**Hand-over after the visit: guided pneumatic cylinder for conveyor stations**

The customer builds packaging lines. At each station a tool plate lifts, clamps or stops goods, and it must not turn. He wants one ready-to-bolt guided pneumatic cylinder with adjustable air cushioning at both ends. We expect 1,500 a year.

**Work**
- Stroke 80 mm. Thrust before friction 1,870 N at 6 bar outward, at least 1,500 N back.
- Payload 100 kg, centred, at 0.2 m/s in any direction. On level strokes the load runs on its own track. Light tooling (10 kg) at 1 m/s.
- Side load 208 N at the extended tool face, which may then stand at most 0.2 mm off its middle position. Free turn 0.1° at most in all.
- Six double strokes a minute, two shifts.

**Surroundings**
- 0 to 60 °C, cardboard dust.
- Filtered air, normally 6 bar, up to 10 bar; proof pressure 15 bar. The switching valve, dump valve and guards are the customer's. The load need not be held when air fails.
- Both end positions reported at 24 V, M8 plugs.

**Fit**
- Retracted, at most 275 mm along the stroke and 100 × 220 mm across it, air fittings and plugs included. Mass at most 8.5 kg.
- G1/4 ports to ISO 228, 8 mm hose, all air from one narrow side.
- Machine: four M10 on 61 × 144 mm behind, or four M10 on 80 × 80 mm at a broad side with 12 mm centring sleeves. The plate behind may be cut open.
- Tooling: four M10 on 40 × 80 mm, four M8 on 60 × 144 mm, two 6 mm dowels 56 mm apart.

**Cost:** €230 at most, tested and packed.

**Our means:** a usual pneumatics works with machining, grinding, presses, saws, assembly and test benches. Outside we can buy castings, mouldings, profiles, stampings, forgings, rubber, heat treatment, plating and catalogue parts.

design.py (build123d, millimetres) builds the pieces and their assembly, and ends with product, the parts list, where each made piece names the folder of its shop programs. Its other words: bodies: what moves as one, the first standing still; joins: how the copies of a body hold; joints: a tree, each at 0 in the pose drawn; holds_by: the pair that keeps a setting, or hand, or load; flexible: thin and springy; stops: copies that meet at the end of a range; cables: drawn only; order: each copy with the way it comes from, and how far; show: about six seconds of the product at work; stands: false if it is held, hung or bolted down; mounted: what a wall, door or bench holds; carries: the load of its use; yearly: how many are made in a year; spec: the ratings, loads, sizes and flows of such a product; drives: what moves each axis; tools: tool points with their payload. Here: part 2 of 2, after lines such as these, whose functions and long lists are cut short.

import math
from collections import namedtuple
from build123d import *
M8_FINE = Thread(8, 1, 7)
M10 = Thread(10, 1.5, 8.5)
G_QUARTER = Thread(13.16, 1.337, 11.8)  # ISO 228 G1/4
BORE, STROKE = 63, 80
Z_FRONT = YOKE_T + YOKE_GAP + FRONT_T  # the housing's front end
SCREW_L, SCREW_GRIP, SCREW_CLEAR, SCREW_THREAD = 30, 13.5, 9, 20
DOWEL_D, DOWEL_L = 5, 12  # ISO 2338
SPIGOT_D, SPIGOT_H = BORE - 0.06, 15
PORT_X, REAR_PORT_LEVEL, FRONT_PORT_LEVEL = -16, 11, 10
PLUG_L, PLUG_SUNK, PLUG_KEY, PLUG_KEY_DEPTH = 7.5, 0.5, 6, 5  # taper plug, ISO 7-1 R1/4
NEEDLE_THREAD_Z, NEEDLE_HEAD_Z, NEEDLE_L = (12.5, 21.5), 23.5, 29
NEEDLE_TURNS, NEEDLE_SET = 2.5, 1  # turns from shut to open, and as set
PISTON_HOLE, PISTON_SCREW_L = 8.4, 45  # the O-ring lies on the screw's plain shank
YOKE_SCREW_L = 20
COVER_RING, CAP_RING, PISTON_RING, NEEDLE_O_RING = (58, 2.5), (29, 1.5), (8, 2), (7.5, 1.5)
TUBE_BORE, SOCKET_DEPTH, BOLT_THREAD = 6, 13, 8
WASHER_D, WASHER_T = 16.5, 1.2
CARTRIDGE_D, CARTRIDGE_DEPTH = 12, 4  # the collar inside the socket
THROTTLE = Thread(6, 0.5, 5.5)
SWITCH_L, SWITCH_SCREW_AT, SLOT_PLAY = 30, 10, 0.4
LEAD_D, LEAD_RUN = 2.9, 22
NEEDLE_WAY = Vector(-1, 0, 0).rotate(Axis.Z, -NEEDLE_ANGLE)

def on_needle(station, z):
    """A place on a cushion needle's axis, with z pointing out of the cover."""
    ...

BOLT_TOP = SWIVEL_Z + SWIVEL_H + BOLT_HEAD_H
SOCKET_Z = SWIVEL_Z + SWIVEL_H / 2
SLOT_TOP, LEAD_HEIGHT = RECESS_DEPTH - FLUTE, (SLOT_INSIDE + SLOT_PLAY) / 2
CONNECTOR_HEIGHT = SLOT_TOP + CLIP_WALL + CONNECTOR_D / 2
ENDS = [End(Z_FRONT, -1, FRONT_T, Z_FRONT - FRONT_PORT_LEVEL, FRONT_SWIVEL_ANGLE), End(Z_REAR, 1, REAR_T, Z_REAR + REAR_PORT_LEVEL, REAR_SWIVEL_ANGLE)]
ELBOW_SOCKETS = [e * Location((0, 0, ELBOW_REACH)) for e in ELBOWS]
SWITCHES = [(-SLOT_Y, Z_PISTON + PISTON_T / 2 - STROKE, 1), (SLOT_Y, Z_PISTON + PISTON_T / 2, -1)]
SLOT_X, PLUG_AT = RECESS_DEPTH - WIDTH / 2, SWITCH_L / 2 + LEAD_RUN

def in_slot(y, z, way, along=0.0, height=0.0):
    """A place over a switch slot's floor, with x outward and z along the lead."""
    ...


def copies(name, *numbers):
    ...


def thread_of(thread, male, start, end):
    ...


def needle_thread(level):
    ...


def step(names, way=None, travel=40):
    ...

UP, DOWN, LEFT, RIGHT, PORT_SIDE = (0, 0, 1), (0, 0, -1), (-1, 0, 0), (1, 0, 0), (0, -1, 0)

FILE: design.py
VALVE_PARTS = ("Valve bolt", "Throttle screw", "Valve swivel", "Valve collar", "Valve release ring")
ELBOW_PARTS = ("Elbow body", "Elbow collar", "Elbow release ring")
VALVE = "one-way flow control valve G1/4, exhaust throttling, swivel with 8 mm push-in socket, 10 bar"
ELBOW = "plug-in elbow, 8 mm stem and 8 mm push-in socket, 10 bar"


def cover_steps(n):
    """Seals, needle and spare plug go into a cover before it is fitted."""
    inward = (0, 0, -ENDS[n - 1].out)
    return [step(f"Cushion seal-{n}", inward, 20), step(f"Cover O-ring-{n}", inward, 20),
            {"group": f"needle {n}", "steps": [step(f"Cushion needle-{n}"), step(f"Needle O-ring-{n}", NEEDLE_WAY, 15)]},
            step(f"@needle {n}", NEEDLE_WAY, 45), step(f"Needle ring-{n}", NEEDLE_WAY, 20), step(f"Port plug-{n}", LEFT, 25)]


def fitting_steps(n):
    socket = Vector(1, 0, 0).rotate(Axis.Y, -ENDS[n - 1].swivel)
    return [step(f"Sealing ring-{n}", PORT_SIDE, 15), step([f"{part}-{n}" for part in VALVE_PARTS], PORT_SIDE, 25), step([f"{part}-{n}" for part in ELBOW_PARTS], socket, 30)]


def lead(y, z, way):
    """A switch's lead rises out of its slot to the plug."""
    ends = in_slot(y, z, way, SWITCH_L / 2, LEAD_HEIGHT), in_slot(y, z, way, PLUG_AT, CONNECTOR_HEIGHT)
    return {"d": LEAD_D, "finish": "black rubber", "through": [["housing", list(end.position), [0, 0, way]] for end in ends]}


NEEDLES, NEEDLE_RANGE = ((1, "front"), (2, "rear")), [-360 * NEEDLE_SET, 360 * (NEEDLE_TURNS - NEEDLE_SET)]
PRESSURE, MOST_PRESSURE = 0.6, 1.0  # N/mm2
PISTON_AREA = math.pi / 4 * BORE ** 2
SIDE_LOAD, PAYLOAD_KG, PROOF_BAR = 208, 100, 15


def air_ways(n, end):
    """From an elbow's mouth to its side of the piston at half stroke, and out again past the needle while the sleeve is in its seal."""
    e, air, to_go = ENDS[n - 1], {"of": "air", "bar": 10 * MOST_PRESSURE}, 10
    mouth = list((ELBOW_SOCKETS[n - 1] * Location((0, 0, -CARTRIDGE_DEPTH - 2))).position)
    chamber, braking = [BORE / 3, 0, e.z - e.out * (SPIGOT_H + to_go / 2)], {"stroke": to_go if e.out > 0 else STROKE - to_go}
    return [air | {"in": mouth, "out": chamber, "open": {"stroke": STROKE / 2}, "bore": 4},
            air | {"in": chamber, "out": mouth, "shut": braking | {f"{end} cushion": NEEDLE_RANGE[0]}, "open": braking | {f"{end} cushion": NEEDLE_RANGE[1]}}]


product = {
    "name": "Guided pneumatic cylinder, bore 63, stroke 80",
    "yearly": 1500,
    "pieces": {
        "Housing": {"folder": "housing", "material": "aluminium 6063-T6", "finish": "anodised aluminium"},
        "Front cover": {"folder": "front_cover", "material": "aluminium 6061-T6", "finish": "anodised aluminium", "threads": [needle_thread(-FRONT_PORT_LEVEL)]},
        "Rear cover": {"folder": "rear_cover", "material": "aluminium 6061-T6", "finish": "anodised aluminium", "threads": [needle_thread(REAR_PORT_LEVEL)]},
        "Rod cap": {"folder": "rod_cap", "material": "aluminium 6061-T6", "finish": "anodised aluminium"},
        "Cushion needle": {"folder": "cushion_needle", "material": "brass C360", "finish": "brass", "threads": [thread_of(M8_FINE, True, (0, 0, NEEDLE_THREAD_Z[0]), (0, 0, NEEDLE_THREAD_Z[1]))]},
        "Piston": {"folder": "piston", "material": "aluminium 6061-T6", "finish": "aluminium"},
        "Cushion sleeve": {"folder": "cushion_sleeve", "material": "aluminium 6061-T6", "finish": "anodised aluminium"},
        "Piston rod": {"folder": "piston_rod", "material": "stainless steel 420", "finish": "stainless steel"},  # quenched and tempered as sold
        "Guide rod": {"folder": "guide_rod", "material": "stainless steel 420", "finish": "stainless steel"},
        "Yoke plate": {"folder": "yoke_plate", "material": "steel C45", "finish": "zinc steel"},
        "Bush spacer": {"folder": "bush_spacer", "material": "aluminium 6063-T6", "finish": "aluminium"},
        "Buffer": {"folder": "buffer", "material": "rubber NBR", "finish": "black rubber"},  # 90 Shore A
        "Guide bush": {"bought": "sintered bronze bush 25 E7 x 30 x 30, oil-filled", "material": "sintered bronze", "finish": "bronze"},
        "Rod bush": {"bought": "wrapped bronze bush 16 x 18 x 15", "material": "phosphor bronze", "finish": "bronze"},
        "Guide wiper": {"bought": "press-in wiper 25 x 31 x 5, NBR", "material": "rubber NBR", "finish": "black rubber"},
        "Rod seal": {"bought": "pneumatic rod seal with wiper lip 16 x 22 x 5, polyurethane", "material": "TPU", "finish": "#2f7f6f plastic"},
        "Piston seal": {"bought": "pneumatic piston lip seal 63 x 53 x 4.25, polyurethane", "material": "TPU", "finish": "#2f7f6f plastic"},
        "Cushion seal": {"bought": "one-way cushion seal 30 x 40 x 7, polyurethane", "material": "TPU", "finish": "#2f7f6f plastic"},
        "Wear ring": {"bought": "split piston wear ring 63 x 60 x 8.8", "material": "acetal (POM)", "finish": "white plastic", "flexible": True},
        "Magnet ring": {"bought": "half-ring magnet 59.6 x 52 x 4.8, ferrite bonded in PA6, axial field", "material": "PA6", "finish": "#3a3230 plastic", "grams": 5.5},  # rigid ferrite with a PA6 binder
        "Cover O-ring": {"bought": "ORING {}x{}".format(*COVER_RING), "material": "rubber NBR"},
        "Cap O-ring": {"bought": "ORING {}x{}".format(*CAP_RING), "material": "rubber NBR"},
        "Piston O-ring": {"bought": "ORING {}x{}".format(*PISTON_RING), "material": "rubber NBR"},
        "Needle O-ring": {"bought": "ORING {}x{}".format(*NEEDLE_O_RING), "material": "rubber NBR"},
        "Retaining ring": {"bought": "circlip for bores DIN 472 38 x 1.5", "material": "spring steel", "finish": "blackened steel", "flexible": True},
        "Needle ring": {"bought": "circlip for bores DIN 472 11 x 1", "material": "spring steel", "finish": "blackened steel", "flexible": True},
        "Channel ball": {"bought": "BALL 6"},
        "Dowel": {"bought": f"ISO2338 {DOWEL_D}x{DOWEL_L}"},
        "Cover screw": {"bought": f"ISO4762 M8x{SCREW_L}", "finish": "zinc steel"},
        "Piston screw": {"bought": f"ISO4762 M8x{PISTON_SCREW_L}", "finish": "zinc steel"},
        "Piston washer": {"bought": "small washer ISO 7092 M8, 8.4 x 15 x 1.6, 300 HV", "material": "steel C45", "finish": "zinc steel"},
        "Yoke screw": {"bought": f"low-head socket screw DIN 7984 M10 x {YOKE_SCREW_L}", "material": "bolt steel 23MnB4", "finish": "zinc steel", "threads": [thread_of(M10, True, (0, 0, 0), (0, 0, -YOKE_SCREW_L))]},
        "Sealing ring": {"bought": f"bonded sealing ring G1/4, {WASHER_D} x {WASHER_T}, aluminium with NBR", "finish": "aluminium", "grams": 0.3},
        "Port plug": {"bought": "taper plug R1/4 with hexagon socket, coated with thread sealant", "material": "free-cutting steel 11SMnPb30", "finish": "zinc steel", "threads": [thread_of(G_QUARTER, True, (0, 0, 0), (0, 0, -PLUG_L))]},
        "Valve bolt": {"bought": VALVE, "material": "brass C360", "finish": "chrome", "threads": [thread_of(G_QUARTER, True, (0, 0, WASHER_T), (0, 0, -BOLT_THREAD)), thread_of(THROTTLE, False, (0, 0, BOLT_TOP), (0, 0, SOCKET_Z + 3))]},
        "Throttle screw": {"bought": VALVE, "material": "brass C360", "finish": "stainless steel", "threads": [thread_of(THROTTLE, True, (0, 0, BOLT_TOP - 1), (0, 0, SOCKET_Z + 4))]},
        "Valve swivel": {"bought": VALVE, "material": "PBT-GF30", "finish": "black plastic"},
        "Valve collar": {"bought": VALVE, "material": "stainless steel 304", "finish": "stainless steel"},
        "Valve release ring": {"bought": VALVE, "material": "acetal (POM)", "finish": "#3556b8 plastic"},
        "Elbow body": {"bought": ELBOW, "material": "PBT-GF30", "finish": "black plastic"},
        "Elbow collar": {"bought": ELBOW, "material": "stainless steel 304", "finish": "stainless steel"},
        "Elbow release ring": {"bought": ELBOW, "material": "acetal (POM)", "finish": "#3556b8 plastic"},
        "Proximity switch": {"bought": "magnetic proximity switch for slot 8, PNP, 24 V DC 100 mA, short-circuit proof, with clamp screw and lead", "finish": "black plastic", "grams": 3},
        "Switch plug": {"bought": "M8 plug, 3-pin, A-coded, 60 V 3 A, moulded on the switch's lead", "finish": "black plastic", "grams": 4},
        "Lead clip": {"bought": "spring clip for an M8 plug, for slot 8", "material": "PA6", "finish": "dark grey plastic", "flexible": True},
    },
    "bodies": {
        "housing": ["Housing-1"],
        "slide": ["Yoke plate-1", "Piston-1", "Piston rod-1", "Piston screw-1", "Piston washer-1", "Piston O-ring-1", "Wear ring-1", *copies("Magnet ring", 1, 2), *copies("Buffer", 1, 2),
                  *copies("Guide rod", 1, 2), *copies("Yoke screw", 1, 2, 3), *copies("Piston seal", 1, 2), *copies("Cushion sleeve", 1, 2)],
        "front needle": ["Cushion needle-1", "Needle O-ring-1"],
        "rear needle": ["Cushion needle-2", "Needle O-ring-2"],
    },
    # Threadlocker secures the cover screws (15 N m), the piston screw (20 N m) and the yoke screws (25 N m); they stand as plain threads
    "joins": [
        *[[name, "Housing-1", "press"] for name in copies("Guide bush", 1, 2, 3, 4) + copies("Dowel", 1, 2)],
        *[[name, "Front cover-1", "press"] for name in copies("Guide wiper", 1, 2)],
        ["Channel ball-1", "Rear cover-1", "press"],
        ["Rod bush-1", "Rod cap-1", "press"],
        *[[f"Needle ring-{n}", f"{end.title()} cover-1", "snap"] for n, end in NEEDLES],  # each circlip springs out into its groove
        *[[f"{a}-{n}", f"{b}-{n}", "press"] for a, b in (("Valve collar", "Valve swivel"), ("Elbow collar", "Elbow body")) for n in (1, 2)],
        *[[f"Elbow body-{n}", f"Valve swivel-{n}", "press"] for n in (1, 2)],
        *[[name, "Housing-1", "clamp"] for name in copies("Proximity switch", 1, 2) + copies("Lead clip", 1, 2)],
        *[[f"Switch plug-{n}", f"Lead clip-{n}", "clamp"] for n in (1, 2)],
    ],
    "joints": [
        {"name": "stroke", "type": "slide", "on": "housing", "moves": "slide", "at": [0, 0, Z_FRONT], "axis": list(DOWN), "range": [0, STROKE]},
        *[{"name": f"{end} cushion", "type": "screw", "on": "housing", "moves": f"{end} needle", "at": list(on_needle(0, ENDS[n - 1].port).position), "axis": list(NEEDLE_WAY),
           "pitch": M8_FINE.pitch, "range": NEEDLE_RANGE, "holds_by": [f"Needle O-ring-{n}", f"{end.title()} cover-1"]} for n, end in NEEDLES],
    ],
    "stops": [
        {"joint": "stroke", "at": 0, "between": ["Buffer-2", "Rear cover-1"]},
        {"joint": "stroke", "at": STROKE, "between": ["Buffer-1", "Front cover-1"]},
        *[{"joint": f"{end} cushion", "at": NEEDLE_RANGE[0], "between": [f"Cushion needle-{n}", f"{end.title()} cover-1"]} for n, end in NEEDLES],
        *[{"joint": f"{end} cushion", "at": NEEDLE_RANGE[1], "between": [f"Cushion needle-{n}", f"Needle ring-{n}"]} for n, end in NEEDLES],
    ],
    # 1,870 N out and 1,750 N back at 6 bar. Ports and cushions allow 1 m/s; the flow control valves, wide open, about 0.6 m/s.
    # Top speed, top pressure and full payload are separate limits. At 6 bar the cushions stay under 15 bar and leave 1.3 J at most with
    #   10 kg at 1 m/s, 30 kg at 0.6 m/s, 100 kg at 0.35 m/s level or lifting, and 100 kg at 0.25 m/s lowering.
    # A lowered load adds to the throttled exhaust: the valves' 10 bar allow a supply of 9 bar with 5 kg, 7.5 with 50 kg and 6 with 100 kg.
    # A buffer (6 kN/mm) takes the 1.3 J, thrust and weight in 1.3 of its 2 mm, with 8 kN; the piston screw is preloaded to 12.5 kN.
    "drives": [{"joint": "stroke", "by": ["Housing-1", "Piston-1"], "rated": round(PRESSURE * PISTON_AREA), "peak": round(MOST_PRESSURE * PISTON_AREA), "speed": 1000, "brake": False}],
    "tools": [{"on": "Yoke plate-1", "at": [0, 0, 0], "payload_kg": PAYLOAD_KG}],
    # Air: 1 to 10 bar from the machine's 5/2 valve, by 8 mm tube to the two elbows; the rear one extends, the front one retracts.
    # The machine's dump valve is the stop, and its guard covers the closing gap at the yoke. There is no motor, brake or board.
    # 24 V DC from the machine's controller, 100 mA at most for each switch. Switch 1 reports the yoke extended, switch 2 retracted.
    # Each three-core lead (+24 V, 0 V, signal) ends in an M8 plug, clipped to the housing, for the controller's cable.
    "cables": [lead(*s) for s in SWITCHES],
    "order": [
        step("Housing-1"),
        step(copies("Guide bush", 1, 2) + ["Dowel-1"], DOWN, 40),  # pressed flush
        step(copies("Bush spacer", 1, 2), UP, 120),
        step(copies("Guide bush", 3, 4) + ["Dowel-2"], UP, 60),
        {"group": "front cover", "steps": [
            step("Front cover-1"), step(copies("Guide wiper", 1, 2), DOWN, 20), *cover_steps(1),
            {"group": "rod cap", "steps": [step("Rod cap-1"), step("Rod bush-1", UP, 25), step("Rod seal-1", DOWN, 15), step("Cap O-ring-1", UP, 30)]},
            step("@rod cap", DOWN, 40), step("Retaining ring-1", DOWN, 15)]},
        step("@front cover", DOWN, 30),
        step(copies("Cover screw", 1, 2), DOWN, 50),
        {"group": "piston", "steps": [
            step("Piston-1"), step("Magnet ring-1", RIGHT, 35), step("Magnet ring-2", LEFT, 35), step("Wear ring-1", UP, 30),
            step("Piston seal-1", DOWN, 15), step("Piston seal-2", UP, 15), step("Buffer-1", DOWN, 15), step("Buffer-2", UP, 15), step("Cushion sleeve-1", DOWN, 15),
            # The O-ring slips over the thread unsqueezed and enters the piston on the plain shank; the key holds the screw and the rod is turned
            {"group": "piston screw", "steps": [step("Cushion sleeve-2"), step("Piston washer-1", UP, 35), step("Piston screw-1", UP, 80), step("Piston O-ring-1", DOWN, 45)]},
            step("@piston screw", UP, 50), step("Piston rod-1", DOWN, 35)]},
        step("@piston", UP, 185),
        {"group": "rear cover", "steps": [step("Rear cover-1"), step("Channel ball-1", UP, 15), *cover_steps(2)]},
        step("@rear cover", UP, 40),
        step(copies("Cover screw", 3, 4), UP, 50),
        step(copies("Guide rod", 1, 2), UP, 205),
        step("Yoke plate-1", DOWN, 20),
        step(copies("Yoke screw", 1, 2, 3), DOWN, 40),  # tightened after one stroke has aligned the rods, 10 mm extended, with a spanner on the flats
        *fitting_steps(1), *fitting_steps(2),
        step(["Proximity switch-1", "Lead clip-2"], UP, 160),
        step(["Proximity switch-2", "Lead clip-1"], UP, 100),
        step(copies("Switch plug", 1, 2), LEFT, 15),
    ],
    "show": [{"move": {"stroke": STROKE}, "seconds": 1.5}, {"move": {"stroke": 0}, "seconds": 1.5}, {"move": {"stroke": STROKE}, "seconds": 1.5}, {"move": {"stroke": 0}, "seconds": 1.5}],
    "stands": False,  # at work it is bolted to the machine by its housing
    "mounted": ["Housing-1"],
    "carries": [{"on": ["Yoke plate-1"], "newtons": SIDE_LOAD, "way": [1, 0, 0]}],
    "spec": {
        "grams": 7340,
        "mates": [["Rear cover-1", "G1/4"], ["Front cover-1", "G1/4"], ["Rear cover-1", "M10"], ["Housing-1", "M10"], ["Yoke plate-1", "M10"]],
        "work": [{"drive": "stroke", "by": "fluid", "out": "stroke", "travel": STROKE, "newtons": round(9.81 * PAYLOAD_KG), "rated": round(PRESSURE * PISTON_AREA)}],
        "loads": [{"in": "Housing-1", "bar": PROOF_BAR}, {"on": "Yoke plate-1", "newtons": SIDE_LOAD, "way": [1, 0, 0], "at": [0, 0, 0]},
                  {"joint": "stroke", "newtons": round(MOST_PRESSURE * PISTON_AREA)}],
        "volts": 24,
        "flows": [flow for needle in NEEDLES for flow in air_ways(*needle)],
    },
}
